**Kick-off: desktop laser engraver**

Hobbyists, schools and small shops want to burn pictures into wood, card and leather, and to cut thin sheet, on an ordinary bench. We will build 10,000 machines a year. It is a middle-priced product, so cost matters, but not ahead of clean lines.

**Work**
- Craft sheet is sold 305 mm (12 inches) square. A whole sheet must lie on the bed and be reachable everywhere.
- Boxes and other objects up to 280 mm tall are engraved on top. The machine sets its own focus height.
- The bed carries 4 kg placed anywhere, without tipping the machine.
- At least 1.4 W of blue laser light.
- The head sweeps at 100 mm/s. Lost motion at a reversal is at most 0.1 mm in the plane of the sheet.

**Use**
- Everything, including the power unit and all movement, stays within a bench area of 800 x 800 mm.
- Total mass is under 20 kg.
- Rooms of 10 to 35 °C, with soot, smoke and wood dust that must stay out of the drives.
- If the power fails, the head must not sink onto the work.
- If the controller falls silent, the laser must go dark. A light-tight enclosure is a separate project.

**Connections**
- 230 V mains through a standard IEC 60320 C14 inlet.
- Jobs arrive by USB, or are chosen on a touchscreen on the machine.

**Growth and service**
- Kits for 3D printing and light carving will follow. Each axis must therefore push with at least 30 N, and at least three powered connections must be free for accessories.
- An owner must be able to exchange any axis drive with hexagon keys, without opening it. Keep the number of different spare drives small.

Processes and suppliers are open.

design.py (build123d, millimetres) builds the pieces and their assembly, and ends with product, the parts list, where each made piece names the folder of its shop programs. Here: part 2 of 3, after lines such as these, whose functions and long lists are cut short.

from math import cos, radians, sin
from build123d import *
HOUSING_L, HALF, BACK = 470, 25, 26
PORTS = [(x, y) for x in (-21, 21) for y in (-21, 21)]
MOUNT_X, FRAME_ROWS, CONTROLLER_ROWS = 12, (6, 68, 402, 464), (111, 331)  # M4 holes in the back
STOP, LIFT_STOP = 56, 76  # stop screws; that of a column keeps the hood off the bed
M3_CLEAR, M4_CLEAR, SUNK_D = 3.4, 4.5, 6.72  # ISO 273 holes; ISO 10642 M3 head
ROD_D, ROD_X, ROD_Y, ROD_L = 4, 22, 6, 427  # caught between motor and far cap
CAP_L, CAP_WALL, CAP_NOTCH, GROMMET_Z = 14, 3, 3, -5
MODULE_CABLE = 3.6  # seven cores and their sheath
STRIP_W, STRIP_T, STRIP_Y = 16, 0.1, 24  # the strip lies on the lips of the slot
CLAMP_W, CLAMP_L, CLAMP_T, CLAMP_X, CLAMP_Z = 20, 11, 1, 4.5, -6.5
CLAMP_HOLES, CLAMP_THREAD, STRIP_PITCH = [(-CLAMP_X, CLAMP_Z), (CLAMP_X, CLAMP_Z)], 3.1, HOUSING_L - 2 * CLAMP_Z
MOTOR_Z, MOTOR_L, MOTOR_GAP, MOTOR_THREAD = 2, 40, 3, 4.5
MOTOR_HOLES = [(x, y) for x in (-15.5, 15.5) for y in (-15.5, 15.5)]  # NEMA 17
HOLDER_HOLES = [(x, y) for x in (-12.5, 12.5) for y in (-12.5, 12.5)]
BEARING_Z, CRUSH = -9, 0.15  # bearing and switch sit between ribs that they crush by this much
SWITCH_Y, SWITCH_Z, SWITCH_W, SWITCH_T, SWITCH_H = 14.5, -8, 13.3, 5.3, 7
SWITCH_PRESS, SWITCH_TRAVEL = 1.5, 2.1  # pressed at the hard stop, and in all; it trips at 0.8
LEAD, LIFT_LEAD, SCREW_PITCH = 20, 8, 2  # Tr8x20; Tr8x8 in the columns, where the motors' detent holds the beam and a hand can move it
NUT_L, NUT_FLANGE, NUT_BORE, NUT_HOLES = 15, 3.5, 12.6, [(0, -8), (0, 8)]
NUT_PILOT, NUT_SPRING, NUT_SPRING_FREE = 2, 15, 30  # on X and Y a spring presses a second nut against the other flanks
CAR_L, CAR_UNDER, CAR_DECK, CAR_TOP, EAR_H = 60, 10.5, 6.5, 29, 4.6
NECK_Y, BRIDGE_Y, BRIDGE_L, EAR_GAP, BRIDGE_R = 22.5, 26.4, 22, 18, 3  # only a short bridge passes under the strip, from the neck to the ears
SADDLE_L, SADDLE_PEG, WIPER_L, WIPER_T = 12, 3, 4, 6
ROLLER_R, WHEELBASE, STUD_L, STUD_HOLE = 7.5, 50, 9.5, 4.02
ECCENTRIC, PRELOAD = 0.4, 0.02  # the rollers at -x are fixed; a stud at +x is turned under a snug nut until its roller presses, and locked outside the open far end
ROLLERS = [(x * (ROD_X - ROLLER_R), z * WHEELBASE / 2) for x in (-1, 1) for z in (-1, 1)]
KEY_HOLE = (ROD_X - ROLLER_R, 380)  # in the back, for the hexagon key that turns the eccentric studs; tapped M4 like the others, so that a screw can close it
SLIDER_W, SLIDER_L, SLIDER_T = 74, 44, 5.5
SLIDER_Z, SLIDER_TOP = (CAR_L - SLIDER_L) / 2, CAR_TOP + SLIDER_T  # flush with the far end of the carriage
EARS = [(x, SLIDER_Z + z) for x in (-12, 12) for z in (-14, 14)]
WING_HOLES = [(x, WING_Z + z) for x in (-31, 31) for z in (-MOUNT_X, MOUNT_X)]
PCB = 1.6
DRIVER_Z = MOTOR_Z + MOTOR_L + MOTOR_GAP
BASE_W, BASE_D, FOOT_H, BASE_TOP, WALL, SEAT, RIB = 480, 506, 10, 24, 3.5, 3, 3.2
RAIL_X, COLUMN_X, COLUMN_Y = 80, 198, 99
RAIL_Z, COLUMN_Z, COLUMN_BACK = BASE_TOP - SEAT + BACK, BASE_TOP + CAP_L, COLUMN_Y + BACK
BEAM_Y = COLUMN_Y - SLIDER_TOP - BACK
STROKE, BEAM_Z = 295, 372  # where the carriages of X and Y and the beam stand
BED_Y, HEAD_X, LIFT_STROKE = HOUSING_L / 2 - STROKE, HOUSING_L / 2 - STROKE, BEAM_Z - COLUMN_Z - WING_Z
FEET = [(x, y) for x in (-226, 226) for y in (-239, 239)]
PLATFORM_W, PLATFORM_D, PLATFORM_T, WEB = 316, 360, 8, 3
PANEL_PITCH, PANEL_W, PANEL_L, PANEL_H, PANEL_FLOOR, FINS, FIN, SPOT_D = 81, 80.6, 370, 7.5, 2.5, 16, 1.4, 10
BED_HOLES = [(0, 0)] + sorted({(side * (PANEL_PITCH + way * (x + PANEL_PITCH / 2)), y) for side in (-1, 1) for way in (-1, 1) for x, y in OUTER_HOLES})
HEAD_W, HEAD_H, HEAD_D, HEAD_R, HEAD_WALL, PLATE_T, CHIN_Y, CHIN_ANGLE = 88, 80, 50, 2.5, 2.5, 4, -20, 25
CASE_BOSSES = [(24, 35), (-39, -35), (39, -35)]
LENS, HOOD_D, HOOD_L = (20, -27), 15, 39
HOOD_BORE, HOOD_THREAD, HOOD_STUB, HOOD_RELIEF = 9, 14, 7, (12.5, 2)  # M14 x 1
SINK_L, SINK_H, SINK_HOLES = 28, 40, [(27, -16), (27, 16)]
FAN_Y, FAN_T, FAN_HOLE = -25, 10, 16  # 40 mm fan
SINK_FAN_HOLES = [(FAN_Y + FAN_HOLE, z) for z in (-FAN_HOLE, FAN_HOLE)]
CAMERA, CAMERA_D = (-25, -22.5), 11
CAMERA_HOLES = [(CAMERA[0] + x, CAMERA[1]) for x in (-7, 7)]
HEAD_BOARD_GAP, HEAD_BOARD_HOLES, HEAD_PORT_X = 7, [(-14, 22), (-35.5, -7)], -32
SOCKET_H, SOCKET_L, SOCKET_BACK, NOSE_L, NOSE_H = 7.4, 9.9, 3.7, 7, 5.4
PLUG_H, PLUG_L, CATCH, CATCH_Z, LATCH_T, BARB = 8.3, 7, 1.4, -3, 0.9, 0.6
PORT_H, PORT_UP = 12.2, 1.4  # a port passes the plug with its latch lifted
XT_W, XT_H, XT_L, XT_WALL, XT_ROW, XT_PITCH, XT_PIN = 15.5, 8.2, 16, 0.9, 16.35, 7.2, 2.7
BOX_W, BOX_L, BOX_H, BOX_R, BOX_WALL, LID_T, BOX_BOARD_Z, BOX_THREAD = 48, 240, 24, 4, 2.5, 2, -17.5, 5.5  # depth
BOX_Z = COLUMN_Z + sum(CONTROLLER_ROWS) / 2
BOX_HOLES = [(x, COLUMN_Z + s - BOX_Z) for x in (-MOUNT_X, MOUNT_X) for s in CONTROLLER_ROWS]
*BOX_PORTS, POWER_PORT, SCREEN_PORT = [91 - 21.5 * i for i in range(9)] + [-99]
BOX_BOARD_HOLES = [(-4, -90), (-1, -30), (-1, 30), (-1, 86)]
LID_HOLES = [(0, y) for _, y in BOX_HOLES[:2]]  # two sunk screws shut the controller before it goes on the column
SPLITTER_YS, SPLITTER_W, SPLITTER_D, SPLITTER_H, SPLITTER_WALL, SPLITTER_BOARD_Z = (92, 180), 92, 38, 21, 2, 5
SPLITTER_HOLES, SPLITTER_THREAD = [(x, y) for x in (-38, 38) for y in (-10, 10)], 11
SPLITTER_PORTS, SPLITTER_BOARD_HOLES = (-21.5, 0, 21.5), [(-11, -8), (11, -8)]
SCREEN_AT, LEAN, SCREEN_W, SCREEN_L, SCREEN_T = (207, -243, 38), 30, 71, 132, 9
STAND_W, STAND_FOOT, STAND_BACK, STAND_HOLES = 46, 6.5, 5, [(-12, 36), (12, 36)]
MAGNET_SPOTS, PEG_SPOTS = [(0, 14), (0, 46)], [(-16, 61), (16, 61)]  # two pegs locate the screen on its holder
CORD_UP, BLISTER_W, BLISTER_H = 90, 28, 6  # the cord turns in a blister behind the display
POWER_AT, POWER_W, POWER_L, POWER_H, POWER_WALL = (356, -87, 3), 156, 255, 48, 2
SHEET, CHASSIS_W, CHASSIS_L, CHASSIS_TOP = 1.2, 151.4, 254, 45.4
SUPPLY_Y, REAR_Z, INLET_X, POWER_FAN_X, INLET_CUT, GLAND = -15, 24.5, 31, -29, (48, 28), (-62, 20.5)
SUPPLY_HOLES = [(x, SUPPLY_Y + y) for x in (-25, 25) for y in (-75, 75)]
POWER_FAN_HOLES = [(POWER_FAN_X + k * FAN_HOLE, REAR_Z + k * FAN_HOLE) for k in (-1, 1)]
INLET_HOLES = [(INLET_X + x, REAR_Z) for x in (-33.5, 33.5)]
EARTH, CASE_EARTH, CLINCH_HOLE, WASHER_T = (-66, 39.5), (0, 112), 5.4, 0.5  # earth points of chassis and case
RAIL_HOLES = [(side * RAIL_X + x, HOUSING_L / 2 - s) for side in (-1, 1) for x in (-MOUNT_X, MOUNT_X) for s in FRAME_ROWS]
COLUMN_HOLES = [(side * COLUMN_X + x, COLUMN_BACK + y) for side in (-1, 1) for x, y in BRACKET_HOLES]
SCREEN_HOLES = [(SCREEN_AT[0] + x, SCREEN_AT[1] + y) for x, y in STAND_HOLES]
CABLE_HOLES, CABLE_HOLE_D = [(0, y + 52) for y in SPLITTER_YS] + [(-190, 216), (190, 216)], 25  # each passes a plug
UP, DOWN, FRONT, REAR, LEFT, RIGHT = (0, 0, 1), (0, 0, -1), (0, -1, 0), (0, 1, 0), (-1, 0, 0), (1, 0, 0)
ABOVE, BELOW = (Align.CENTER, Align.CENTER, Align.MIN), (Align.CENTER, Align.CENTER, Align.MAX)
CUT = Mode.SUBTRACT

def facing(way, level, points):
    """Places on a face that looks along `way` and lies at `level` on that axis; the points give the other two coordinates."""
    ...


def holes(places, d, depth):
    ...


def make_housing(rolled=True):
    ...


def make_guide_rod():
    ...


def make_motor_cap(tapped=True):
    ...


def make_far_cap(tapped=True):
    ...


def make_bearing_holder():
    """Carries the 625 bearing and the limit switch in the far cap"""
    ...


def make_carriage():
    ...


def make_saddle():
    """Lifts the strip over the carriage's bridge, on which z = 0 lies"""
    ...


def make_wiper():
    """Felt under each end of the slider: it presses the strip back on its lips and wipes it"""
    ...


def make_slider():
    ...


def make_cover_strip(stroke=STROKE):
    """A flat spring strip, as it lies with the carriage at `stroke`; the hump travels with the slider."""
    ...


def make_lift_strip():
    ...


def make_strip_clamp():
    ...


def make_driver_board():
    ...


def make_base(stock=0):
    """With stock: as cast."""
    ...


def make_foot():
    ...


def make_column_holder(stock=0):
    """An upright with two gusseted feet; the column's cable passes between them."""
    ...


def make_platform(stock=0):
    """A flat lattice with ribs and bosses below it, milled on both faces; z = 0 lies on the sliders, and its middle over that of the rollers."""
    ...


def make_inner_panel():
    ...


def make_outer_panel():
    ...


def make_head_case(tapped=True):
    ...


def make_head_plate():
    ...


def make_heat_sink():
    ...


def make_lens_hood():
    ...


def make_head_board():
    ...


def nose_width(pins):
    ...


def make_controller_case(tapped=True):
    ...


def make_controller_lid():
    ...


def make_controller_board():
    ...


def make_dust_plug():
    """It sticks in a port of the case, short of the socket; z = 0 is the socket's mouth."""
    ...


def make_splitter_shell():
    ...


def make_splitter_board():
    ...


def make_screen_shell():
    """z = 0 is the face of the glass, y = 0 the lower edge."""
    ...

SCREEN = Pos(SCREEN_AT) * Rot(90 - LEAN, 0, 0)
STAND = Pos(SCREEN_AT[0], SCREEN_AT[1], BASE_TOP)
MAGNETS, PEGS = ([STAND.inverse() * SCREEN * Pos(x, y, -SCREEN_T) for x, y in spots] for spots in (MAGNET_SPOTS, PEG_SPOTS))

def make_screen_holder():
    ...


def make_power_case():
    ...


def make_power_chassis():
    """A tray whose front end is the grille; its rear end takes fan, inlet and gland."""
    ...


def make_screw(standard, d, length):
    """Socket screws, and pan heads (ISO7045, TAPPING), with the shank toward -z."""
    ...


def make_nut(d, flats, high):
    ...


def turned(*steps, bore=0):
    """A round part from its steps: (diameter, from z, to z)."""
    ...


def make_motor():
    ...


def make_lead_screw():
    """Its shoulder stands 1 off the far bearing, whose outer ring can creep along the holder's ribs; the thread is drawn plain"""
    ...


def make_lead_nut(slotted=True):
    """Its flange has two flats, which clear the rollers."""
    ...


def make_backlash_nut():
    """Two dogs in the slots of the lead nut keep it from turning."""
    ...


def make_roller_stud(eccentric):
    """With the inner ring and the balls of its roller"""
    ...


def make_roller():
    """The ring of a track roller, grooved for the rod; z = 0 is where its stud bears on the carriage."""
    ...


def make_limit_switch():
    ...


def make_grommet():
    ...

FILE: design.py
def make_fan():
    with BuildPart() as fan:
        with BuildSketch():
            RectangleRounded(40, 40, 3)
            Circle(19, mode=CUT)
            Circle(10)
            Rectangle(39, 2)
            with GridLocations(2 * FAN_HOLE, 2 * FAN_HOLE, 2, 2):
                Circle(M3_CLEAR / 2, mode=CUT)
        extrude(amount=FAN_T)
        with Locations((0, 0, FAN_T / 2)), PolarLocations(13.5, 6, 30):
            Box(9, 8, 0.8, rotation=(50, 0, 0))
    return fan.part


def make_camera():
    with BuildPart() as camera:
        with Locations((CAMERA[0], -PLATE_T - CAMERA_D / 2, CAMERA[1])):
            Box(20, CAMERA_D, 12)
            Cylinder(3.5, 12, align=BELOW)
        holes(facing(REAR, -PLATE_T, CAMERA_HOLES), 2.2, CAMERA_D)
    return camera.part


def make_socket(pins):
    """z = 0 is its mouth; it lies on its board with the face toward -y."""
    with BuildPart() as socket:
        Box(nose_width(pins) + 2.6, SOCKET_H, SOCKET_L, align=BELOW)
        Box(nose_width(pins), NOSE_H, NOSE_L, align=BELOW, mode=CUT)
        with BuildSketch(Plane.YZ), Locations((SOCKET_H / 2, 0)):
            Polygon((0, CATCH_Z), (CATCH, CATCH_Z), (0, 0), align=None)
        extrude(amount=CATCH / 2, both=True)
    return socket.part


def make_plug(pins, width, length, tail=0):
    """The housing with its latch, in a moulded hood; the cable leaves by the tail, or else sideways toward -y."""
    under = SOCKET_H / 2 + CATCH + 0.1
    with BuildPart() as plug:
        with BuildSketch(Plane.XY.offset(SOCKET_BACK)), Locations((0, PLUG_H / 2 + 0.1)):
            RectangleRounded(width, 9.5 if tail else 11.5, 1, align=(Align.CENTER, Align.MAX))
        extrude(amount=length)
        chamfer(plug.edges().group_by(Axis.Z)[-1], 0.6)
        Box(nose_width(pins) - 0.15, PLUG_H, PLUG_L, align=ABOVE)
        Box(nose_width(pins) - 0.1, NOSE_H - 0.1, NOSE_L - 0.1, align=BELOW)
        with BuildSketch(Plane.YZ), Locations((under, 0)):
            Polygon((0, CATCH_Z - 1.5), (LATCH_T, CATCH_Z - 1.5), (LATCH_T, PLUG_L + 1.5), (0, PLUG_L + 1.5), (0, 3.5), (-CATCH, 3.5), (-CATCH, 2.5), (0, 2.5),
                    (0, CATCH_Z - 0.05), (-BARB - 0.1, CATCH_Z - 0.05), align=None)
        extrude(amount=1.7, both=True)
        if tail:
            with Locations((0, 0, SOCKET_BACK + length)):
                Cone(3.5, 2.8, tail, align=ABOVE)
    return plug.part


def keyed(inset):
    """The outline of an XT60 shell, bevelled at its minus pole."""
    with BuildSketch() as outline:
        Rectangle(XT_W - 2 * inset, XT_H - 2 * inset)
        chamfer(outline.vertices().group_by(Axis.X)[-1], 2.5 - 0.6 * inset)
    return outline.sketch


def make_power_socket():
    with BuildPart() as socket:
        extrude(keyed(0), XT_L, dir=DOWN)
        extrude(keyed(XT_WALL), NOSE_L, dir=DOWN, mode=CUT)
    return socket.part


def make_power_plug():
    with BuildPart() as plug:
        with BuildSketch(Plane.XY.offset(SOCKET_BACK)):
            RectangleRounded(19, 15, 2.5)
        extrude(amount=7.5)
        fillet(plug.edges().group_by(Axis.Z)[-1], 0.7)
        extrude(keyed(0), SOCKET_BACK, dir=UP)
        extrude(keyed(XT_WALL - 0.02), NOSE_L, dir=DOWN)
    return plug.part


def make_display():
    with BuildPart() as display:
        with BuildSketch():
            with Locations((0, SCREEN_L / 2)):
                RectangleRounded(SCREEN_W - 2.6, SCREEN_L - 2.6, 3.7)
        extrude(amount=-1)
        with Locations((0, SCREEN_L / 2, -1)):
            Box(64, 118, 4.5, align=BELOW)
    return display.part


def make_supply():
    with BuildPart() as supply:
        with Locations((0, SUPPLY_Y, 0)):
            Box(115, 215, 30, align=ABOVE)
        with Locations((0, SUPPLY_Y + 107.5, 14)):  # step for the terminals
            Box(115, 28, 16, align=ABOVE, mode=CUT)
        holes(facing(DOWN, 0, SUPPLY_HOLES), 4, 5)
    return supply.part


def make_inlet():
    """z = 0 lies on the chassis."""
    with BuildPart() as inlet:
        with BuildSketch():
            RectangleRounded(75, 32, 6)
            with Locations(*[(x - INLET_X, 0) for x, _ in INLET_HOLES]):
                Circle(M3_CLEAR / 2, mode=CUT)
        extrude(amount=3)
        Box(INLET_CUT[0] - 1, INLET_CUT[1] - 1, 24, align=BELOW)
        with Locations((-11, 0, 3)):  # IEC 60320 C14
            Box(16.5, 24.5, 17, align=BELOW, mode=CUT)
        with Locations((15, 0, 3)):
            Box(10, 18, 3, align=ABOVE)
    return inlet.part


def make_gland():
    with BuildPart() as gland:
        add(turned((12, -8, 5.5), (16.7, 5.5, 17), (13, 17, 22), bore=6))
        add(make_nut(12, 15, 3.5))
    return gland.part


# ---------------------------------------------------------------- assembly

MODULES = [Plane((side * RAIL_X, HOUSING_L / 2, RAIL_Z), RIGHT, FRONT).location for side in (-1, 1)]  # Y left and right
MODULES += [Plane((side * COLUMN_X, COLUMN_Y, COLUMN_Z), LEFT, UP).location for side in (-1, 1)]  # Z left and right
MODULES += [Plane((HOUSING_L / 2, BEAM_Y, BEAM_Z), DOWN, LEFT).location]  # X
STROKES = [STROKE, STROKE, LIFT_STROKE, LIFT_STROKE, STROKE]
STOPS, LEADS = [STOP, STOP, LIFT_STOP, LIFT_STOP, STOP], [LEAD, LEAD, LIFT_LEAD, LIFT_LEAD, LEAD]
LEVEL, UPRIGHT = (0, 1, 4), (2, 3)
OPEN_HOLES = [[(x, s) for x in (-MOUNT_X, MOUNT_X) for s in rows] + others for rows, others in (  # in each module's back, where nothing else fills or covers them
    ((), []), ((), []), (FRAME_ROWS[2:] + CONTROLLER_ROWS, [KEY_HOLE]), (FRAME_ROWS[2:], [KEY_HOLE]), (CONTROLLER_ROWS, [KEY_HOLE, (0, LIFT_STOP)]))]
CARS = [module * Pos(0, 0, s) for module, s in zip(MODULES, STROKES)]
STUDS = [Plane((x, CAR_UNDER, z), UP, FRONT).location for x, z in ROLLERS]
AXLES = STUDS[:2] + [stud * Pos(ECCENTRIC, 0) for stud in STUDS[2:]]
FAR = Pos(0, 0, HOUSING_L) * Rot(0, 180, 0)
FAR_ENDS = [module * FAR for module in MODULES]
ENDS = [end for pair in zip(MODULES, FAR_ENDS) for end in pair]

BED = Pos(0, BED_Y, RAIL_Z + SLIDER_TOP)
BRACKETS = [Pos(side * COLUMN_X, COLUMN_BACK, BASE_TOP - SEAT) for side in (-1, 1)]
HEAD = Pos(HEAD_X, BEAM_Y - SLIDER_TOP, BEAM_Z)
HEAD_PCB = HEAD * Plane.XZ.offset(PLATE_T + HEAD_BOARD_GAP).location
BOX = Pos(COLUMN_X, COLUMN_BACK, BOX_Z) * Rot(90, 0, 0)
SPLITTERS = [Pos(0, y, BASE_TOP) for y in SPLITTER_YS]
POWER = Pos(POWER_AT)


def mouth(x, y, board_z, way, high=SOCKET_H):
    """The mouth of a socket on a board whose underside is at board_z."""
    return Plane((x, y, board_z + PCB + high / 2), Vector(UP).cross(Vector(way)), way).location


def on(frames, places):
    return [frame * place for frame in frames for place in places]


HEAD_MOUTH = HEAD_PCB * mouth(HEAD_PORT_X, HEAD_H / 2 - SOCKET_BACK, 0, REAR)
*BOX_MOUTHS, SCREEN_MOUTH = on([BOX], [mouth(BOX_W / 2 - SOCKET_BACK, y, BOX_BOARD_Z, RIGHT) for y in BOX_PORTS + [SCREEN_PORT]])
SPLITTER_MOUTHS = on(SPLITTERS, [mouth(x, SPLITTER_D / 2 - SOCKET_BACK, SPLITTER_BOARD_Z, REAR) for x in SPLITTER_PORTS])
POWER_MOUTH = BOX * mouth(BOX_W / 2 - SOCKET_BACK, POWER_PORT, BOX_BOARD_Z, RIGHT, XT_H)


def copies(piece, places):
    return [place * piece for place in places]


if __name__ == "__main__":
    m4x8, m4x10, m3x10, m3x16 = (make_screw("ISO4762", *size) for size in ((4, 8), (4, 10), (3, 10), (3, 16)))
    sunk, rear = make_screw("ISO10642", 3, 10), CHASSIS_L / 2
    nut_at, washer = Pos(0, 0, -CAR_L / 2), turned((8, 0, WASHER_T), bore=4.3)
    earth, under_case = POWER * facing(FRONT, rear - SHEET, [EARTH])[0], on([POWER], facing(DOWN, 0, SUPPLY_HOLES + [CASE_EARTH]))
    level_nuts = [CARS[k] * nut_at for k in LEVEL]
    assembly = Compound(children=[
        Location() * make_base(),  # Base-1
        *copies(make_foot(), [Pos(x, y) for x, y in FEET]),  # Foot
        *copies(m4x10, facing(DOWN, FOOT_H - 3.5, FEET)),  # Foot screw
        *copies(turned((27, -WALL - 2, -WALL), (CABLE_HOLE_D, -WALL, 0), (29, 0, 2), bore=20), facing(UP, BASE_TOP, CABLE_HOLES)),  # Base grommet
        *copies(make_housing(), MODULES),  # Housing
        *copies(make_guide_rod(), on(MODULES, [Pos(x, ROD_Y, HOUSING_L - ROD_L) for x in (-ROD_X, ROD_X)])),  # Guide rod
        *copies(make_screw("ISO4026", 4, 8), [m * facing(FRONT, -BACK, [(0, s)])[0] for m, s in zip(MODULES, STOPS)]),  # Stop screw
        *copies(make_screw("ISO4026", 4, 4), [place for m, spots in zip(MODULES, OPEN_HOLES) for place in on([m], facing(FRONT, -BACK, spots))]),  # Hole screw
        *copies(make_motor_cap(), MODULES),  # Motor cap
        *copies(make_far_cap(), FAR_ENDS),  # Far cap
        *copies(make_screw("ISO4762", 3, 20), on(ENDS, facing(DOWN, CAP_NOTCH - CAP_L, PORTS))),  # Cap screw
        *copies(make_grommet(), on(MODULES, facing(FRONT, -BACK, [(0, GROMMET_Z)]))),  # Grommet
        *copies(make_motor(), [MODULES[k] for k in LEVEL]),  # Motor

        *copies(make_motor(), [MODULES[k] for k in UPRIGHT]),  # Lift motor
        *copies(make_lead_screw(), [MODULES[k] for k in LEVEL]),  # Lead screw
        *copies(make_lead_screw(), [MODULES[k] for k in UPRIGHT]),  # Lift screw
        *copies(make_screw("ISO10642", 3, 20), on(MODULES, facing(DOWN, -CAP_L, MOTOR_HOLES))),  # Motor screw
        *copies(turned((6, -MOTOR_GAP, 0), bore=3.2), on(MODULES, facing(UP, DRIVER_Z, MOTOR_HOLES))),  # Driver spacer
        *copies(make_driver_board(), on(MODULES, [Pos(0, 0, DRIVER_Z)])),  # Driver board
        *copies(make_screw("ISO4762", 3, 8), on(MODULES, facing(UP, DRIVER_Z + PCB, MOTOR_HOLES))),  # Driver screw
        *copies(make_bearing_holder(), FAR_ENDS),  # Bearing holder
        *copies(make_screw("TAPPING", 2.2, 9.5), on(FAR_ENDS, facing(DOWN, CAP_WALL / 2 - CAP_L, HOLDER_HOLES))),  # Holder screw
        *copies(turned((16, 0, 5), bore=8.56), on(FAR_ENDS, [Pos(0, 0, BEARING_Z)])),  # Bearing outer ring
        *copies(turned((8.5, 0, 5), bore=5), on(FAR_ENDS, [Pos(0, 0, BEARING_Z)])),  # Bearing inner ring
        *copies(make_limit_switch(), FAR_ENDS),  # Limit switch
        *copies(turned((2, SWITCH_PRESS - 4, SWITCH_PRESS)), on(FAR_ENDS, [Pos(0, SWITCH_Y)])),  # Switch plunger
        *copies(make_cover_strip(), [MODULES[k] for k in LEVEL]),  # Cover strip
        *copies(make_lift_strip(), [MODULES[k] for k in UPRIGHT]),  # Lift strip
        *copies(make_strip_clamp(), on(ENDS, [Pos(0, STRIP_Y + STRIP_T, CLAMP_Z) * Rot(-90, 0, 0)])),  # Strip clamp
        *copies(make_screw("ISO7045", 2, 4), on(ENDS, facing(REAR, STRIP_Y + STRIP_T + CLAMP_T, CLAMP_HOLES))),  # Clamp screw
        *copies(make_carriage(), CARS),  # Carriage
        *copies(make_saddle(), on(CARS, [Pos(0, BRIDGE_Y, SLIDER_Z) * Rot(-90, 0, 0)])),  # Saddle
        *copies(make_wiper(), on(CARS, [Pos(0, CAR_TOP, SLIDER_Z + side * (SLIDER_L - WIPER_L) / 2) * Rot(90, 0, 0) for side in (-1, 1)])),  # Wiper
        *copies(make_roller_stud(0), on(CARS, STUDS[:2])),  # Fixed stud
        *copies(make_roller(), on(CARS, AXLES[:2])),  # Fixed roller
        *copies(make_roller_stud(ECCENTRIC), on(CARS, STUDS[2:])),  # Roller stud
        *copies(make_roller(), on(CARS, AXLES[2:])),  # Roller
        *copies(make_nut(4, 7, 2), on(CARS, facing(REAR, CAR_UNDER + CAR_DECK, ROLLERS))),  # Stud nut
        *copies(make_lead_nut(), level_nuts),  # Lead nut
        *copies(make_backlash_nut(), level_nuts),  # Backlash nut
        *copies(turned((12.2, NUT_PILOT, NUT_PILOT + NUT_SPRING), bore=10.4), level_nuts),  # Nut spring
        *copies(make_lead_nut(slotted=False), [CARS[k] * nut_at for k in UPRIGHT]),  # Lift nut
        *copies(m3x10, on(CARS, facing(DOWN, -CAR_L / 2 - NUT_FLANGE, NUT_HOLES))),  # Nut screw
        *copies(make_slider(), CARS),  # Slider
        *copies(sunk, on(CARS, facing(REAR, SLIDER_TOP, EARS))),  # Slider screw
        *copies(m4x10, on(CARS, facing(FRONT, CAR_TOP, WING_HOLES))),  # Wing screw
        *copies(m4x8, facing(DOWN, BASE_TOP - SEAT - WALL, RAIL_HOLES)),  # Rail screw
        *copies(m4x10, facing(DOWN, BASE_TOP - SEAT - WALL, COLUMN_HOLES) + facing(DOWN, BASE_TOP - WALL, SCREEN_HOLES)),  # Base screw
        *copies(make_column_holder(), BRACKETS),  # Column holder
        *copies(m4x8, on(MODULES[2:4], facing(FRONT, -BACK - WALL, [(x, s) for x in (-MOUNT_X, MOUNT_X) for s in FRAME_ROWS[:2]]))),  # Column screw
        BED * make_platform(),  # Platform-1
        *copies(make_inner_panel(), on([BED, BED * Rot(0, 0, 180)], [Pos(-PANEL_PITCH / 2, 0, PLATFORM_T)])),  # Inner panel
        *copies(make_outer_panel(), on([BED, BED * Rot(0, 0, 180)], [Pos(1.5 * PANEL_PITCH, 0, PLATFORM_T)])),  # Outer panel
        *copies(make_screw("ISO7380", 4, 10), on([BED], facing(UP, PLATFORM_T + PANEL_FLOOR, BED_HOLES))),  # Bed screw
        HEAD * make_head_plate(),  # Head plate-1
        HEAD * make_head_case(),  # Head case-1
        *copies(sunk, on([HEAD], facing(REAR, 0, CASE_BOSSES))),  # Head screw
        HEAD * make_heat_sink(),  # Heat sink-1
        *copies(m3x10, on([HEAD], facing(REAR, 0, SINK_HOLES))),  # Sink screw
        HEAD * Pos(*LENS, HOOD_STUB - SINK_H / 2) * turned((12, 0, 30)),  # Laser diode-1
        HEAD * facing(RIGHT, LENS[0] + SINK_L / 2, [(LENS[1], 0)])[0] * make_screw("ISO4026", 3, 8),  # Diode screw-1
        HEAD * Pos(*LENS, -SINK_H / 2) * make_lens_hood(),  # Lens hood-1
        *copies(make_fan(), [HEAD * facing(LEFT, LENS[0] - SINK_L / 2, [(FAN_Y, 0)])[0], POWER * facing(FRONT, rear - SHEET, [(POWER_FAN_X, REAR_Z)])[0]]),  # Fan
        *copies(m3x16, on([HEAD], facing(LEFT, LENS[0] - SINK_L / 2 - FAN_T, SINK_FAN_HOLES))),  # Fan screw
        HEAD * make_camera(),  # Camera-1
        *copies(make_screw("ISO4762", 2, 14), on([HEAD], facing(FRONT, -PLATE_T - CAMERA_D, CAMERA_HOLES))),  # Camera screw
        HEAD_PCB * make_head_board(),  # Head board-1
        *copies(turned((6, -HEAD_BOARD_GAP, 0), bore=3.2), on([HEAD_PCB], facing(UP, 0, HEAD_BOARD_HOLES))),  # Head spacer
        *copies(make_screw("ISO4762", 3, 12), on([HEAD_PCB], facing(UP, PCB, HEAD_BOARD_HOLES))),  # Head board screw
        HEAD_MOUTH * make_plug(8, 15, 24, tail=12),  # Head plug-1
        BOX * make_controller_case(),  # Controller case-1
        BOX * make_controller_lid(),  # Controller lid-1
        *copies(make_screw("ISO10642", 3, 8), on([BOX], facing(UP, 0, LID_HOLES))),  # Lid screw
        BOX * Pos(0, 0, BOX_BOARD_Z) * make_controller_board(),  # Controller board-1
        *copies(make_screw("ISO4762", 3, 6), on([BOX], facing(UP, BOX_BOARD_Z + PCB, BOX_BOARD_HOLES))),  # Controller board screw
        *copies(make_screw("ISO4762", 4, 30), on([BOX], facing(DOWN, -LID_T - BOX_H, BOX_HOLES))),  # Controller screw
        *copies(make_socket(8), BOX_MOUTHS + SPLITTER_MOUTHS + [HEAD_MOUTH]),  # Socket
        SCREEN_MOUTH * make_socket(4),  # Screen socket-1
        POWER_MOUTH * make_power_socket(),  # Power socket-1
        *copies(make_plug(8, 19, 5), BOX_MOUTHS[:4]),  # Plug
        *copies(make_plug(8, 15, 7, tail=3), SPLITTER_MOUTHS),  # Splitter plug
        SCREEN_MOUTH * make_plug(4, 10, 5),  # Screen plug-1
        POWER_MOUTH * make_power_plug(),  # Power plug-1
        *copies(make_dust_plug(), on(BOX_MOUTHS[4:], [Pos(0, PORT_UP)])),  # Dust plug
        *copies(make_splitter_shell(), SPLITTERS),  # Splitter shell
        *copies(make_splitter_board(), on(SPLITTERS, [Pos(0, 0, SPLITTER_BOARD_Z)])),  # Splitter board
        *copies(make_screw("TAPPING", 2.9, 9.5), on(SPLITTERS, facing(DOWN, SPLITTER_BOARD_Z, SPLITTER_BOARD_HOLES))),  # Splitter board screw
        *copies(make_screw("ISO4762", 4, 30), on(SPLITTERS, facing(UP, SPLITTER_H, SPLITTER_HOLES))),  # Splitter screw
        STAND * make_screen_holder(),  # Screen holder-1
        *copies(turned((12, 0, 5)), [STAND * spot * Pos(0, 0, -STAND_BACK) for spot in MAGNETS]),  # Magnet
        SCREEN * make_screen_shell(),  # Screen shell-1
        SCREEN * make_display(),  # Display-1
        *copies(turned((20, 0, 0.6)), on([SCREEN], facing(UP, -SCREEN_T, MAGNET_SPOTS))),  # Steel disc
        SCREEN * Pos(0, CORD_UP, -SCREEN_T - BLISTER_H) * turned((9, 2, 3), (6, -10, 2), (7, -1.5, 0), bore=3.5),  # Cord sleeve-1
        POWER * make_power_case(),  # Power case-1
        POWER * make_power_chassis(),  # Power chassis-1
        POWER * Pos(0, 0, POWER_WALL + SHEET) * make_supply(),  # Supply-1
        *copies(washer, under_case + [earth, earth * Pos(0, 0, WASHER_T + 4)]),  # Toothed washer
        *copies(make_screw("ISO7380", 4, 8), on(under_case[:4], [Pos(0, 0, WASHER_T)])),  # Supply screw
        under_case[4] * Pos(0, 0, WASHER_T) * make_screw("ISO7380", 4, 8),  # Case earth screw-1
        POWER * Pos(*CASE_EARTH, POWER_WALL + SHEET) * turned((CLINCH_HOLE, -0.9, 0), (7.9, 0, 2), bore=4),  # Clinch nut-1
        *copies(turned((10, -3, 0)), [POWER * Pos(x, y) for x in (-62, 62) for y in (-105, 105)]),  # Power foot
        POWER * Plane((INLET_X, rear, REAR_Z), RIGHT, REAR).location * make_inlet(),  # Mains inlet-1
        *copies(m3x16, on([POWER], facing(REAR, rear, POWER_FAN_HOLES))),  # Fan screw
        *copies(m3x10, on([POWER], facing(REAR, rear + 3, INLET_HOLES))),  # Inlet screw
        POWER * facing(REAR, rear, [EARTH])[0] * make_screw("ISO4762", 4, 12),  # Earth stud-1
        *copies(make_nut(4, 7, 3.2), [earth * Pos(0, 0, WASHER_T + z) for z in (0, 4 + WASHER_T)]),  # Earth nut
        earth * Pos(0, 0, WASHER_T + 3.2) * turned((8, 0, 0.8), bore=4.3),  # Earth lug-1
        *copies(make_nut(3, 5.5, 4), on([POWER], facing(FRONT, rear - SHEET - FAN_T, POWER_FAN_HOLES) + facing(FRONT, rear - SHEET, INLET_HOLES))),  # Nut
        POWER * facing(REAR, rear, [GLAND])[0] * make_gland(),  # Gland-1

        POWER * facing(FRONT, rear - SHEET, [GLAND])[0] * make_nut(12, 18, 6),  # Gland nut-1
    ])

    SILVER, ANODISED, BLACK, STEEL = "#d4d4d8 paint", "aluminium", "#2e2e32 paint", "stainless steel"
    MADE = {  # material, finish
        "Base": ("aluminium A380", SILVER), "Foot": ("rubber", "black rubber"), "Column holder": ("aluminium A380", SILVER), "Platform": ("aluminium A380", SILVER),
        "Inner panel": ("aluminium 6063-T6", "black anodised"), "Outer panel": ("aluminium 6063-T6", "black anodised"),
        "Housing": ("aluminium 6063-T6", ANODISED), "Guide rod": ("hardened shaft steel", "steel"), "Motor cap": ("aluminium A380", BLACK), "Far cap": ("aluminium A380", BLACK),
        "Bearing holder": ("PA6-GF30", "black plastic"), "Carriage": ("aluminium 6063-T6", ANODISED), "Slider": ("aluminium 6063-T6", ANODISED),
        "Cover strip": ("stainless spring steel 301", "chrome"), "Lift strip": ("stainless spring steel 301", "chrome"), "Saddle": ("acetal (POM)", "black plastic"),
        "Wiper": ("felt", "black felt"), "Strip clamp": ("steel DC01", "blackened steel"), "Driver board": ("FR4", "green plastic"),
        "Head case": ("aluminium A380", "#b4b4b9 paint"), "Head plate": ("aluminium 5052-H32", ANODISED), "Heat sink": ("aluminium 6063-T6", ANODISED),
        "Lens hood": ("aluminium 6061-T6", "black anodised"), "Head board": ("FR4", "green plastic"),
        "Controller case": ("aluminium A380", "#b4b4b9 paint"), "Controller lid": ("aluminium 5052-H32", ANODISED), "Controller board": ("FR4", "green plastic"),
        "Dust plug": ("silicone", "black rubber"), "Splitter shell": ("ABS", "black plastic"), "Splitter board": ("FR4", "green plastic"),
        "Screen holder": ("aluminium 6063-T6", ANODISED), "Screen shell": ("aluminium A380", SILVER),
        "Power case": ("aluminium 6063-T6", ANODISED), "Power chassis": ("aluminium 5052-H32", ANODISED)}
    STANDARD = {
        "Foot screw": "ISO4762 M4x10", "Stop screw": "ISO4026 M4x8", "Hole screw": "ISO4026 M4x4", "Cap screw": "ISO4762 M3x20", "Motor screw": "ISO10642 M3x20", "Driver screw": "ISO4762 M3x8",
        "Holder screw": "TAPPING 2.2x9.5", "Bearing outer ring": "BEARING 625", "Bearing inner ring": "BEARING 625", "Clamp screw": "ISO7045 M2x4", "Nut screw": "ISO4762 M3x10",
        "Slider screw": "ISO10642 M3x10", "Wing screw": "ISO4762 M4x10", "Rail screw": "ISO4762 M4x8", "Base screw": "ISO4762 M4x10", "Column screw": "ISO4762 M4x8",
        "Bed screw": "ISO7380 M4x10", "Head screw": "ISO10642 M3x10", "Sink screw": "ISO4762 M3x10", "Diode screw": "ISO4026 M3x8", "Fan screw": "ISO4762 M3x16",
        "Camera screw": "ISO4762 M2x14", "Head board screw": "ISO4762 M3x12", "Controller board screw": "ISO4762 M3x6", "Controller screw": "ISO4762 M4x30",
        "Lid screw": "ISO10642 M3x8",
        "Splitter board screw": "TAPPING 2.9x9.5", "Splitter screw": "ISO4762 M4x30", "Magnet": "MAGNET 12x5", "Supply screw": "ISO7380 M4x8", "Power foot": "FOOT 10x3",
        "Inlet screw": "ISO4762 M3x10", "Earth stud": "ISO4762 M4x12", "Earth nut": "ISO4032 M4", "Case earth screw": "ISO7380 M4x8", "Clinch nut": "CLINCH M4",
        "Stud nut": "ISO4035 M4", "Nut": "ISO10511 M3", "Gland": "GLAND M12", "Gland nut": "ISO4035 M12x1.5"}
    STEPPER, LIFTER = (f"NEMA 17 stepper motor 42 x 40, 1.8 deg, 1 A, 0.4 Nm holding torque, M3 holes in both faces, with Tr8x{lead} lead screw" for lead in (LEAD, LIFT_LEAD))
    SWITCH = "sealed long-stroke microswitch 13.3 x 5.3 x 7 with pin plunger and solder lugs, 24 V 0.1 A"
    ROLLER, FIXED_ROLLER = (f"double-row ball track roller 13 x 6, hardened and ground, grooved for a 4 mm rod, on {stud} M4 stud with hexagon socket" for stud in ("an eccentric", "a concentric"))
    SPRUNG = f"Tr8x{LEAD} anti-backlash flange nut; its spring 0.9 x 12.2 of 5 coils is {NUT_SPRING_FREE} long free and {NUT_SPRING} fitted, 13 N"

    UNITS = {  # name, material, finish, grams
        "Motor": (STEPPER, "steel", "blackened steel", 240), "Lead screw": (STEPPER, "stainless steel 304", STEEL, 190), "Lead nut": (SPRUNG, "brass", "brass", 9),
        "Backlash nut": (SPRUNG, "brass", "brass", 3), "Nut spring": (SPRUNG, "spring steel", "steel", 1.2),
        "Lift motor": (LIFTER, "steel", "blackened steel", 240), "Lift screw": (LIFTER, "stainless steel 304", STEEL, 190), "Lift nut": (f"Tr8x{LIFT_LEAD} flange nut", "brass", "brass", 9),
        "Roller": (ROLLER, "bearing steel 100Cr6", "steel", 4), "Roller stud": (ROLLER, "bearing steel 100Cr6", "steel", 3),
        "Fixed roller": (FIXED_ROLLER, "bearing steel 100Cr6", "steel", 4), "Fixed stud": (FIXED_ROLLER, "bearing steel 100Cr6", "steel", 3),
        "Limit switch": (SWITCH, "PBT-GF30", "black plastic", 1), "Switch plunger": (SWITCH, "acetal (POM)", "red plastic", 0.1),
        "Grommet": ("strain relief sleeve for a 6 mm hole, moulded on its cable", "rubber", "black rubber", 0.6),
        "Base grommet": ("push-in grommet for a 25 mm hole in 3.5 mm, bore 20", "rubber", "black rubber", 2.2),
        "Driver spacer": ("aluminium spacer 3.2 x 6 x 3", "aluminium", "aluminium", 0.16), "Head spacer": ("aluminium spacer 3.2 x 6 x 7", "aluminium", "aluminium", 0.4),
        "Laser diode": ("laser diode module 12 x 30 with lens, 450 nm, 1.6 W of light, 5 V 1.2 A", "copper", "copper", 22),
        "Fan": ("fan 40 x 40 x 10, 24 V 1.5 W", "PBT-GF30", "black plastic", 14), "Camera": ("wireless camera module 2 MP, 5 V 0.8 W", "ABS", "black plastic", 5),
        "Socket": ("8-pin right-angle board socket, 3.0 pitch", "PA6", "black plastic", 2), "Screen socket": ("4-pin right-angle board socket, 3.0 pitch", "PA6", "black plastic", 1),
        "Plug": ("8-pin right-angle cable plug with latch, 3.0 pitch", "PA6", "#2e2e32 plastic", 3), "Screen plug": ("4-pin right-angle cable plug with latch, 3.0 pitch", "PA6", "black plastic", 2),
        "Head plug": ("8-pin straight cable plug with latch and long hood, 3.0 pitch", "PA6", "#2e2e32 plastic", 6),
        "Splitter plug": ("8-pin straight cable plug with latch, 3.0 pitch", "PA6", "#2e2e32 plastic", 3),
        "Power socket": ("XT60PW right-angle board socket, 30 A", "PA6", "black plastic", 4), "Power plug": ("XT60 right-angle cable plug, 30 A", "PA6", "#2e2e32 plastic", 6),
        "Display": ("5 inch touch display 720 x 1280 with cover glass, processor and Wi-Fi, 5 V 2.5 W", "glass", "#14141e glossy plastic", 85),
        "Steel disc": ("self-adhesive steel disc 20 x 0.6", "steel", "steel", 1.5), "Cord sleeve": ("strain relief sleeve of the coiled cord", "TPE", "black rubber", 0.4),
        "Supply": ("enclosed switching power supply 215 x 115 x 30, 230 V to 24 V, 320 W, with fuse and thermal cut-out, M4 holes 5 deep", "aluminium", "aluminium", 760),
        "Toothed washer": ("toothed lock washer DIN 6797 A 4.3", "spring steel", "zinc steel", 0.12), "Earth lug": ("ring terminal M4", "copper", "tin", 0.25),
        "Mains inlet": ("IEC 60320 C14 inlet with fuse and rocker switch, 250 V 10 A", "PA6 V0", "black plastic", 30)}
    pieces = {name: {"folder": name.lower().replace(" ", "_"), "material": material, "finish": finish} for name, (material, finish) in MADE.items()}
    pieces |= {name: {"bought": size} for name, size in STANDARD.items()}
    pieces |= {name: {"bought": unit, "material": material, "finish": finish, "grams": grams} for name, (unit, material, finish, grams) in UNITS.items()}
    pieces["Cover strip"]["flexible"] = pieces["Lift strip"]["flexible"] = True
    for name in ("Cap screw", "Holder screw"):
        pieces[name]["finish"] = STEEL

    def thread(male, d, pitch, start, length):
        return {"male": male, "d": d, "pitch": pitch, "from": start, "to": (*start[:2], start[2] + length)}

    LIFTS = {"Motor": "Lift motor", "Lead screw": "Lift screw", "Lead nut": "Lift nut", "Cover strip": "Lift strip", "Backlash nut": None, "Nut spring": None}
    for motor, screw, nut, *_ in (LIFTS.keys(), LIFTS.values()):
        pieces[motor]["threads"] = [thread(False, 3, 0.5, (x, y, z), deep) for x, y in MOTOR_HOLES for z, deep in ((MOTOR_Z, MOTOR_THREAD), (MOTOR_Z + MOTOR_L, -MOTOR_THREAD))]
        pieces[screw]["threads"] = [thread(True, 8, SCREW_PITCH, (0, 0, DRIVER_Z), HOUSING_L - DRIVER_Z)]
        pieces[nut]["threads"] = [thread(False, 8, SCREW_PITCH, (0, 0, -NUT_FLANGE), NUT_L)]
    pieces["Backlash nut"]["threads"] = [thread(False, 8, SCREW_PITCH, (0, 0, NUT_L - NUT_FLANGE + 1), 7.5)]
    pieces["Roller stud"]["threads"] = pieces["Fixed stud"]["threads"] = [thread(True, 4, 0.7, (0, 0, -STUD_L), 4.5)]
    pieces["Supply"]["threads"] = [thread(False, 4, 0.7, (x, y, 0), 5) for x, y in SUPPLY_HOLES]
    pieces["Lens hood"]["threads"] = [thread(True, 14, 1, (0, 0, 2), HOOD_STUB - 2)]
    pieces["Heat sink"]["threads"] = [thread(False, 14, 1, (*LENS, -SINK_H / 2), HOOD_STUB + 1.5)]

    FIXED = {"Housing": 1, "Guide rod": 2, "Stop screw": 1, "Motor cap": 1, "Far cap": 1, "Cap screw": 8, "Grommet": 1, "Motor": 1, "Motor screw": 4, "Driver spacer": 4,
             "Driver board": 1, "Driver screw": 4, "Bearing holder": 1, "Holder screw": 4, "Bearing outer ring": 1, "Limit switch": 1, "Cover strip": 1, "Strip clamp": 2, "Clamp screw": 4}
    RIDING = {"Carriage": 1, "Saddle": 1, "Fixed stud": 2, "Roller stud": 2, "Stud nut": 4, "Lead nut": 1, "Backlash nut": 1, "Nut spring": 1, "Nut screw": 2,
              "Slider": 1, "Wiper": 2, "Slider screw": 4, "Wing screw": 4}
    NAMES, CARRIERS, CARRIED = ["Y left", "Y right", "Z left", "Z right", "X"], 4 * ["frame"] + ["beam"], ["bed", "bed", "beam", "beam", "head"]

    def named(name, last, first=1):
        return [f"{name}-{n}" for n in range(first, last + 1)]

    def of(k, *names):
        """The copies that belong to module k."""
        found = []
        for name in names:
            n, i = (FIXED | RIDING | {"Fixed roller": 2, "Roller": 2}).get(name, 1), k
            if name in LIFTS:
                name, i = (LIFTS[name], UPRIGHT.index(k)) if k in UPRIGHT else (name, LEVEL.index(k))
            if name:
                found += named(name, (i + 1) * n, i * n + 1)
        return found

    def closing(k):
        """The screws that close the open holes of module k."""
        before = sum(map(len, OPEN_HOLES[:k]))
        return named("Hole screw", before + len(OPEN_HOLES[k]), before + 1)

    def ones(*names):
        return [f"{name}-1" for name in names]

    def point(frame, *at):
        return tuple((frame * Pos(*at)).position)

    def way(frame, direction):
        return tuple(round(v, 6) for v in (frame * Pos(direction)).position - frame.position)

    def put(what, direction=UP, travel=35):
        return {"put": what, "from": direction, "travel": travel}

    def module_steps(k):
        far, near, top, back = (way(MODULES[k], d) for d in (UP, DOWN, REAR, FRONT))
        name, screws = NAMES[k], of(k, "Cap screw")
        return [
            {"group": f"{name} carriage", "steps": [put(of(k, "Carriage")), put(of(k, "Fixed stud", "Fixed roller", "Roller stud", "Roller"), back), put(of(k, "Stud nut"), top, 3.5),
                                                    put(of(k, "Lead nut", "Backlash nut", "Nut spring"), near), put(of(k, "Nut screw"), near), put(of(k, "Saddle"), top)]},
            {"group": f"{name} slider", "steps": [put(of(k, "Slider")), put(of(k, "Wiper"), back)]},
            {"group": f"{name} motor cap", "steps": [put(of(k, "Motor cap")), put(of(k, "Grommet"), far, 10)]},
            {"group": f"{name} drive", "steps": [put(of(k, "Motor", "Lead screw")), put(of(k, "Driver spacer"), far), put(of(k, "Driver board"), far, HOUSING_L),
                                                 put(of(k, "Driver screw"), far), put([f"@{name} motor cap"], near), put(of(k, "Motor screw"), near)]},
            {"group": f"{name} far end", "steps": [put(of(k, "Far cap")), put(of(k, "Bearing holder"), near), put(of(k, "Holder screw"), far),
                                                   put(of(k, "Bearing outer ring", "Bearing inner ring"), near), put(of(k, "Limit switch", "Switch plunger"), near)]},
            {"group": name, "steps": [put(of(k, "Housing")), put(of(k, "Guide rod"), far, HOUSING_L), put([f"@{name} carriage"], far, HOUSING_L), put(of(k, "Stop screw") + closing(k), back),
                                      put([f"@{name} drive"], near, HOUSING_L + 20), put(screws[:4], near), put([f"@{name} far end"], far), put(screws[4:], far),
                                      put(of(k, "Cover strip"), top), put([f"@{name} slider"], top), put(of(k, "Slider screw"), top),
                                      put(of(k, "Strip clamp"), top), put(of(k, "Clamp screw"), top)]}]

    def splitter_steps(k):
        return [{"group": f"splitter board {k}", "steps": [put([f"Splitter board-{k}"]), put(named("Socket", 8 + 3 * k, 6 + 3 * k))]},
                {"group": f"splitter {k}", "steps": [put([f"Splitter shell-{k}"]), put([f"@splitter board {k}"], DOWN), put(named("Splitter board screw", 2 * k, 2 * k - 1), DOWN)]}]

    glass, behind = way(SCREEN, UP), way(SCREEN, DOWN)
    order = [step for k in range(5) for step in module_steps(k)] + splitter_steps(1) + splitter_steps(2) + [
        {"group": "table", "steps": [put(["Platform-1"]), put(["@Y left"], DOWN), put(["@Y right"], DOWN), put(named("Wing screw", 8), DOWN)]},
        {"group": "head board", "steps": [put(["Head board-1"]), put(["Socket-15"], FRONT)]},
        {"group": "head", "steps": [put(["Head plate-1"]), put(["Heat sink-1"], FRONT), put(named("Sink screw", 2), REAR), put(["Laser diode-1"], UP, 45), put(["Diode screw-1"], RIGHT),
                                    put(["Fan-1"], LEFT), put(named("Fan screw", 2), LEFT, 20), put(["Camera-1"], FRONT), put(named("Camera screw", 2), FRONT),
                                    put(named("Head spacer", 2), FRONT), put(["@head board"], FRONT), put(named("Head board screw", 2), FRONT),
                                    put(["Head case-1"], FRONT, 55), put(named("Head screw", 3), REAR), put(["Lens hood-1"], DOWN)]},
        {"group": "controller board", "steps": [put(["Controller board-1"]), put(named("Socket", 8) + ones("Screen socket", "Power socket"), FRONT)]},
        {"group": "controller", "steps": [put(["Controller case-1"]), put(["@controller board"], FRONT), put(named("Controller board screw", 4), FRONT),
                                          put(["Controller lid-1"], FRONT), put(named("Lid screw", 2), FRONT)]},
        {"group": "screen", "steps": [put(["Screen shell-1"]), put(["Cord sleeve-1"], glass), put(named("Steel disc", 2), behind), put(["Display-1"], glass)]},
        {"group": "power chassis", "steps": [put(["Power chassis-1"]), put(["Clinch nut-1"]), put(["Mains inlet-1"], REAR), put(["Fan-2"], FRONT), put(["Gland-1"], REAR), put(["Gland nut-1"], FRONT),
                                             put(named("Fan screw", 4, 3) + named("Inlet screw", 2) + ["Earth stud-1"], REAR), put(named("Nut", 4), FRONT),
                                             *[put([copy], FRONT) for copy in ("Toothed washer-6", "Earth nut-1", "Earth lug-1", "Toothed washer-7", "Earth nut-2")], put(["Supply-1"], UP, 50)]},
        {"group": "power module", "steps": [put(["Power case-1"]), put(["@power chassis"], REAR, POWER_L + 10), put(named("Toothed washer", 5), DOWN),
                                            put(named("Supply screw", 4) + ["Case earth screw-1"], DOWN), put(named("Power foot", 4), DOWN)]},
        *[{"group": f"column {n}", "steps": [put([f"@{name}"]), put([f"Column holder-{n}"], REAR), put(named("Column screw", 4 * n, 4 * n - 3), REAR)]} for n, name in enumerate(NAMES[2:4], 1)],
        put(["Base-1"]), put(named("Foot", 4), DOWN), put(named("Foot screw", 4), DOWN), put(named("Base grommet", 4)),
        put(["@splitter 1"]), put(["@splitter 2"]), put(named("Splitter screw", 8)), put(named("Splitter plug", 6), REAR, 20),
        put(["@table"]), put(named("Rail screw", 16), DOWN),
        put(["@column 1"]), put(["@column 2"]), put(["Screen holder-1"]), put(named("Base screw", 10), DOWN), put(named("Magnet", 2), glass),
        put(["@X"], FRONT), put(named("Wing screw", 16, 9), REAR), put(["@head"], FRONT), put(named("Wing screw", 20, 17), REAR),
        put(["@controller"], REAR), put(named("Controller screw", 4), REAR), put(named("Plug", 4) + named("Dust plug", 4) + ones("Screen plug", "Power plug"), RIGHT), put(["Head plug-1"]),
        put(named("Inner panel", 2) + named("Outer panel", 2)), put(named("Bed screw", len(BED_HOLES))), put(["@screen"], glass), put(["@power module"], RIGHT)]

    bodies = {
        "frame": ["Base-1"],
        "bed": of(0, *RIDING) + of(1, *RIDING) + ["Platform-1"] + named("Inner panel", 2) + named("Outer panel", 2) + named("Bed screw", len(BED_HOLES)),
        "beam": of(2, *RIDING) + of(3, *RIDING) + of(4, *FIXED) + closing(4),
        "head": of(4, *RIDING) + ones("Head plate", "Head case", "Heat sink", "Laser diode", "Diode screw", "Lens hood", "Fan", "Camera", "Head board", "Head plug") + ["Socket-15"]
        + named("Head screw", 3) + [copy for name in ("Sink screw", "Fan screw", "Camera screw", "Head spacer", "Head board screw") for copy in named(name, 2)]}
    joins = [["Power case-1", foot, "glue"] for foot in named("Power foot", 4)] + [
        ["Display-1", "Screen shell-1", "glue"], ["Clinch nut-1", "Power chassis-1", "press"],
        ["Screen socket-1", "Controller board-1", "solder"], ["Screen plug-1", "Screen socket-1", "snap"],
        ["Power socket-1", "Controller board-1", "solder"], ["Power plug-1", "Power socket-1", "press"]]
    for magnet, disc in zip(named("Magnet", 2), named("Steel disc", 2)):
        joins += [[magnet, "Screen holder-1", "glue"], [disc, "Screen shell-1", "glue"], [disc, magnet, "magnet"]]
    for socket, board in zip(named("Socket", 15), 8 * ["Controller board-1"] + 3 * ["Splitter board-1"] + 3 * ["Splitter board-2"] + ["Head board-1"]):
        joins.append([socket, board, "solder"])
    for socket, plug in zip(named("Socket", 4) + named("Socket", 15, 9), named("Plug", 4) + named("Splitter plug", 6) + ["Head plug-1"]):
        joins.append([plug, socket, "snap"])
    joins += [[plug, "Controller case-1", "press"] for plug in named("Dust plug", 4)]
    joints, stops, couples, followers, bends = [], [], [], [], []
    for k, (name, module) in enumerate(zip(NAMES, MODULES)):
        axis, screw, switch, lead = name[0], f"{name} screw", f"{name} switch", LEADS[k]
        travel = [STOPS[k] + 2 + CAR_L / 2 - STROKES[k], HOUSING_L - CAR_L / 2 - STROKES[k]]
        line = {"on": CARRIERS[k], "at": point(module, 0, 0, STROKES[k]), "axis": way(module, UP)}
        bodies |= {screw: of(k, "Lead screw", "Bearing inner ring"), switch: of(k, "Switch plunger")}
        joins += [[rod, *of(k, "Housing"), "crimp"] for rod in of(k, "Guide rod")]  # a roller mandrel, drawn through the housing, beds both rods and closes their lips
        joins += [of(k, "Saddle", "Carriage") + ["press"]] + [[wiper, *of(k, "Slider"), "glue"] for wiper in of(k, "Wiper")]
        bends += [[*of(k, "Cover strip"), copy] for copy in of(k, "Saddle", "Carriage", "Wiper")]
        joins += [of(k, held, "Bearing holder") + ["press"] for held in ("Bearing outer ring", "Limit switch")]
        joins.append(of(k, "Bearing inner ring", "Lead screw") + ["glue"])  # retaining compound
        joins.append(of(k, "Stop screw", "Housing") + ["glue"])  # thread locker, as on all screws of carriage and motor
        joins += [[plug, *of(k, "Housing"), "glue"] for plug in closing(k)]  # a weak thread locker, which a hexagon key can undo
        # A screw is held by its motor's current, and without power by the motor's detent torque
        joints += [line | {"name": screw, "type": "hinge", "moves": screw, "axis": way(module, DOWN), "range": [360 * s / lead for s in travel], "holds_by": of(k, "Motor", "Lead screw")},
                   line | {"name": switch, "type": "slide", "moves": switch, "at": point(module, 0, SWITCH_Y, HOUSING_L), "range": [0, SWITCH_TRAVEL]}]
        followers.append({"joint": switch, "between": of(k, "Switch plunger", "Carriage"), "toward": -1})
        for roller, place, (x, _) in zip(of(k, "Fixed roller", "Roller"), on([CARS[k]], AXLES), ROLLERS):
            bodies[roller] = [roller]
            joints.append({"name": roller, "type": "hinge", "on": CARRIED[k], "moves": roller, "at": point(place, 0, 0, CAR_UNDER - ROD_Y), "axis": way(place, UP)})
            couples.append({"follows": roller, "drive": axis, "between": [roller, of(k, "Guide rod")[x > 0]], "friction": True})
        nuts = of(k, "Lead nut", "Backlash nut")
        if "right" in name:  # its own motor turns this screw, on the same steps as the left one
            couples += [{"follows": screw, "drive": axis, "ratio": 360 / lead, "between": [*of(k, "Lead screw"), nut], "starts": lead // SCREW_PITCH} for nut in nuts]
        else:
            joints.append(line | {"name": axis, "type": "slide", "moves": CARRIED[k], "range": travel})
            couples += [{"follows": axis, "drive": screw, "ratio": lead / 360, "between": [nut, *of(k, "Lead screw")], "starts": lead // SCREW_PITCH} for nut in nuts]
            stops += [{"joint": axis, "at": at, "between": of(k, "Carriage", stop)} for at, stop in zip(travel, ("Stop screw", "Far cap"))]

    def route(body, frame, *stations):
        """Stations of a cable: a place and a direction each, in the frame's axes."""
        return [[body, point(frame, *at), way(frame, Vector(direction).normalized())] for at, direction in stations]

    def fixed(*stations):
        return route("frame", Location(), *stations)

    def reverse(through):
        return [[body, at, tuple(-v for v in direction)] for body, at, direction in through[::-1]]

    def cable(d, through, colour="black"):
        return {"d": d, "finish": f"{colour} rubber", "through": through}

    def leads(body, frame, *stations, last=0.8):
        gaps = [0.8] + [0.4] * (len(stations) - 2) + [last]
        return [cable(0.8, route(body, frame, *[(Vector(at) + Vector([side * gap * (v == 0) for v in direction]), direction) for gap, (at, direction) in zip(gaps, stations)]), colour)
                for side, colour in ((-1, "red"), (1, "black"))]

    def from_controller(port, x):
        """Out of a plug's side and round to the controller's back."""
        _, y, z = BOX_MOUTHS[port].position
        out = COLUMN_X + BOX_W / 2 + 2.5
        return fixed(((out, y + 7.2, z), REAR), ((out - 6, COLUMN_BACK + 31, z - 2), LEFT), ((COLUMN_X + x, COLUMN_BACK + 37, z - 22), DOWN))

    def through_base(hole, dx, dy, direction):
        x, y = CABLE_HOLES[hole]
        return fixed(*[((x + dx, y + dy, BASE_TOP - 2 + z * direction[2]), direction) for z in (-5, 5)])

    def under_column(side, dx, dy):
        x, y = CABLE_HOLES[2 + (side > 0)]
        return through_base(2 + (side > 0), dx, dy, DOWN) + fixed(((x - side * 28, y + dy, 4), (-side, 0, 0)))

    def into_splitter(k, port, side):
        """Along under the ribs from one side, and up to a plug."""
        x, y = SPLITTER_PORTS[port], CABLE_HOLES[k][1]
        return (fixed(((side * 30, y + 4 * (x == 0), 4), (-side, 0, 0))) + through_base(k, x / 4, 4 * (x == 0), UP)
                + fixed(((x, SPLITTER_YS[k] + SPLITTER_D / 2 + 10, SPLITTER_MOUTHS[0].position.Z), FRONT)))

    cables, pcb_top, socket_y = [], DRIVER_Z + PCB, -PLATE_T - HEAD_BOARD_GAP - PCB
    onward = [fixed(((side * (RAIL_X - 14), HOUSING_L / 2, 4), (-side, 0, 0))) + into_splitter(1, 1 + side, side) for side in (-1, 1)]

    onward += [fixed(((side * COLUMN_X, COLUMN_BACK + 50, COLUMN_Z), REAR)) + under_column(side, 0, -6) + into_splitter(0, 1 + side, side) for side in (-1, 1)]
    onward += [route("beam", Location(), ((COLUMN_X + 31, COLUMN_BACK + 15, BEAM_Z), REAR), ((COLUMN_X + 12, COLUMN_BACK + 45, BEAM_Z - 8), (-1, 1, -1)))
               + fixed(((COLUMN_X - 18, COLUMN_BACK + 65, 230), (-1, 0, 0))) + reverse(from_controller(1, -14))]
    for body, module, rest in zip(CARRIERS, MODULES, onward):
        cables.append(cable(MODULE_CABLE, route(body, module, ((0, -18.5, GROMMET_Z), FRONT), ((0, -BACK - 8, GROMMET_Z), FRONT)) + rest))
        for i, colour in enumerate(("red", "white", "blue", "green", "white", "yellow", "black"), -3):  # without their sheath, the cores pass the motor side by side
            x = 1.25 * i
            cables.append(cable(0.9, route(body, module, ((x, 15.5, pcb_top), UP), ((x, 22, pcb_top), DOWN), ((x, 22, MOTOR_Z), DOWN), ((x, 20.6, MOTOR_Z / 2), FRONT),
                                           ((x, -8, GROMMET_Z), FRONT), ((x / 4, -18.5, GROMMET_Z), FRONT)), colour))
        # The switch's two-core lead is drawn through a screw channel first, whose slit is narrower than it; its slack lets both ends be connected outside the housing
        stripped = ((15, 4, HOUSING_L + 3), RIGHT)
        cables += leads(body, module, ((SWITCH_W / 2, SWITCH_Y, HOUSING_L + 2), RIGHT), ((9, 10, HOUSING_L + 2), FRONT), stripped, last=0.3)
        cables.append(cable(1.8, route(body, module, stripped, ((18.5, -4, HOUSING_L + 3), FRONT), ((17, -14, HOUSING_L + 1), (0, -1, -1)),
                                       ((17.5, -17.5, HOUSING_L - 8), DOWN), ((21, -21, HOUSING_L - 22), DOWN), ((21, -21, DRIVER_Z + 26), DOWN), ((17, -17, DRIVER_Z + 12), (-1, 1, 0)),
                                       ((15, -12, DRIVER_Z + 30), UP), ((16, -4, DRIVER_Z + 30), DOWN), ((16, -1, DRIVER_Z + 12), DOWN), ((15.6, 7, pcb_top), DOWN))))
        for y in (-2.5, 1.5):  # the motor's two windings
            cables += leads(body, module, ((-18, y, MOTOR_Z + MOTOR_L), UP), ((-20.2, y, DRIVER_Z), UP), ((-20.2, y, pcb_top + 6), UP), ((-16.2, y, pcb_top + 6), DOWN))
    cables += [cable(4, from_controller(2, 6) + under_column(1, -2, 6) + into_splitter(1, 1, 1)), cable(4, from_controller(3, 0) + under_column(1, -5, 0) + into_splitter(0, 1, 1)),
               cable(4, route("head", HEAD_MOUTH, ((0, 0, SOCKET_BACK + 36), UP)) + route("head", Location(), ((-100, -8, 535), (0.1, 0.1, 1)))
                     + route("beam", Location(), ((-6, 40, 645), (1, 0.5, 0)))
                     + fixed(((157, 135, 490), (0.7, 0.3, -0.8)), ((200, 165, 400), DOWN), ((COLUMN_X + 26.5, COLUMN_BACK + 19.4, BOX_Z + BOX_PORTS[0]), FRONT)))]

    cables += leads("head", HEAD, ((-13, socket_y, 0), FRONT), ((-8, -26, 24), RIGHT), ((*LENS, HOOD_STUB - SINK_H / 2 + 30), DOWN))
    cables += leads("head", HEAD, ((-13.5, socket_y, 11), FRONT), ((LENS[0] - SINK_L / 2 - FAN_T, FAN_Y, 19.5), RIGHT))
    cables += leads("head", HEAD, ((-18, socket_y, 30.5), FRONT), ((-22, -34, 5), DOWN), ((CAMERA[0], -PLATE_T - CAMERA_D, CAMERA[1]), REAR))
    COIL_FROM, COIL_TO, COIL_R, TURNS = Vector(224, -112, BASE_TOP + 8.5), Vector(233.5, 112, BASE_TOP + 8.5), 6.6, 48
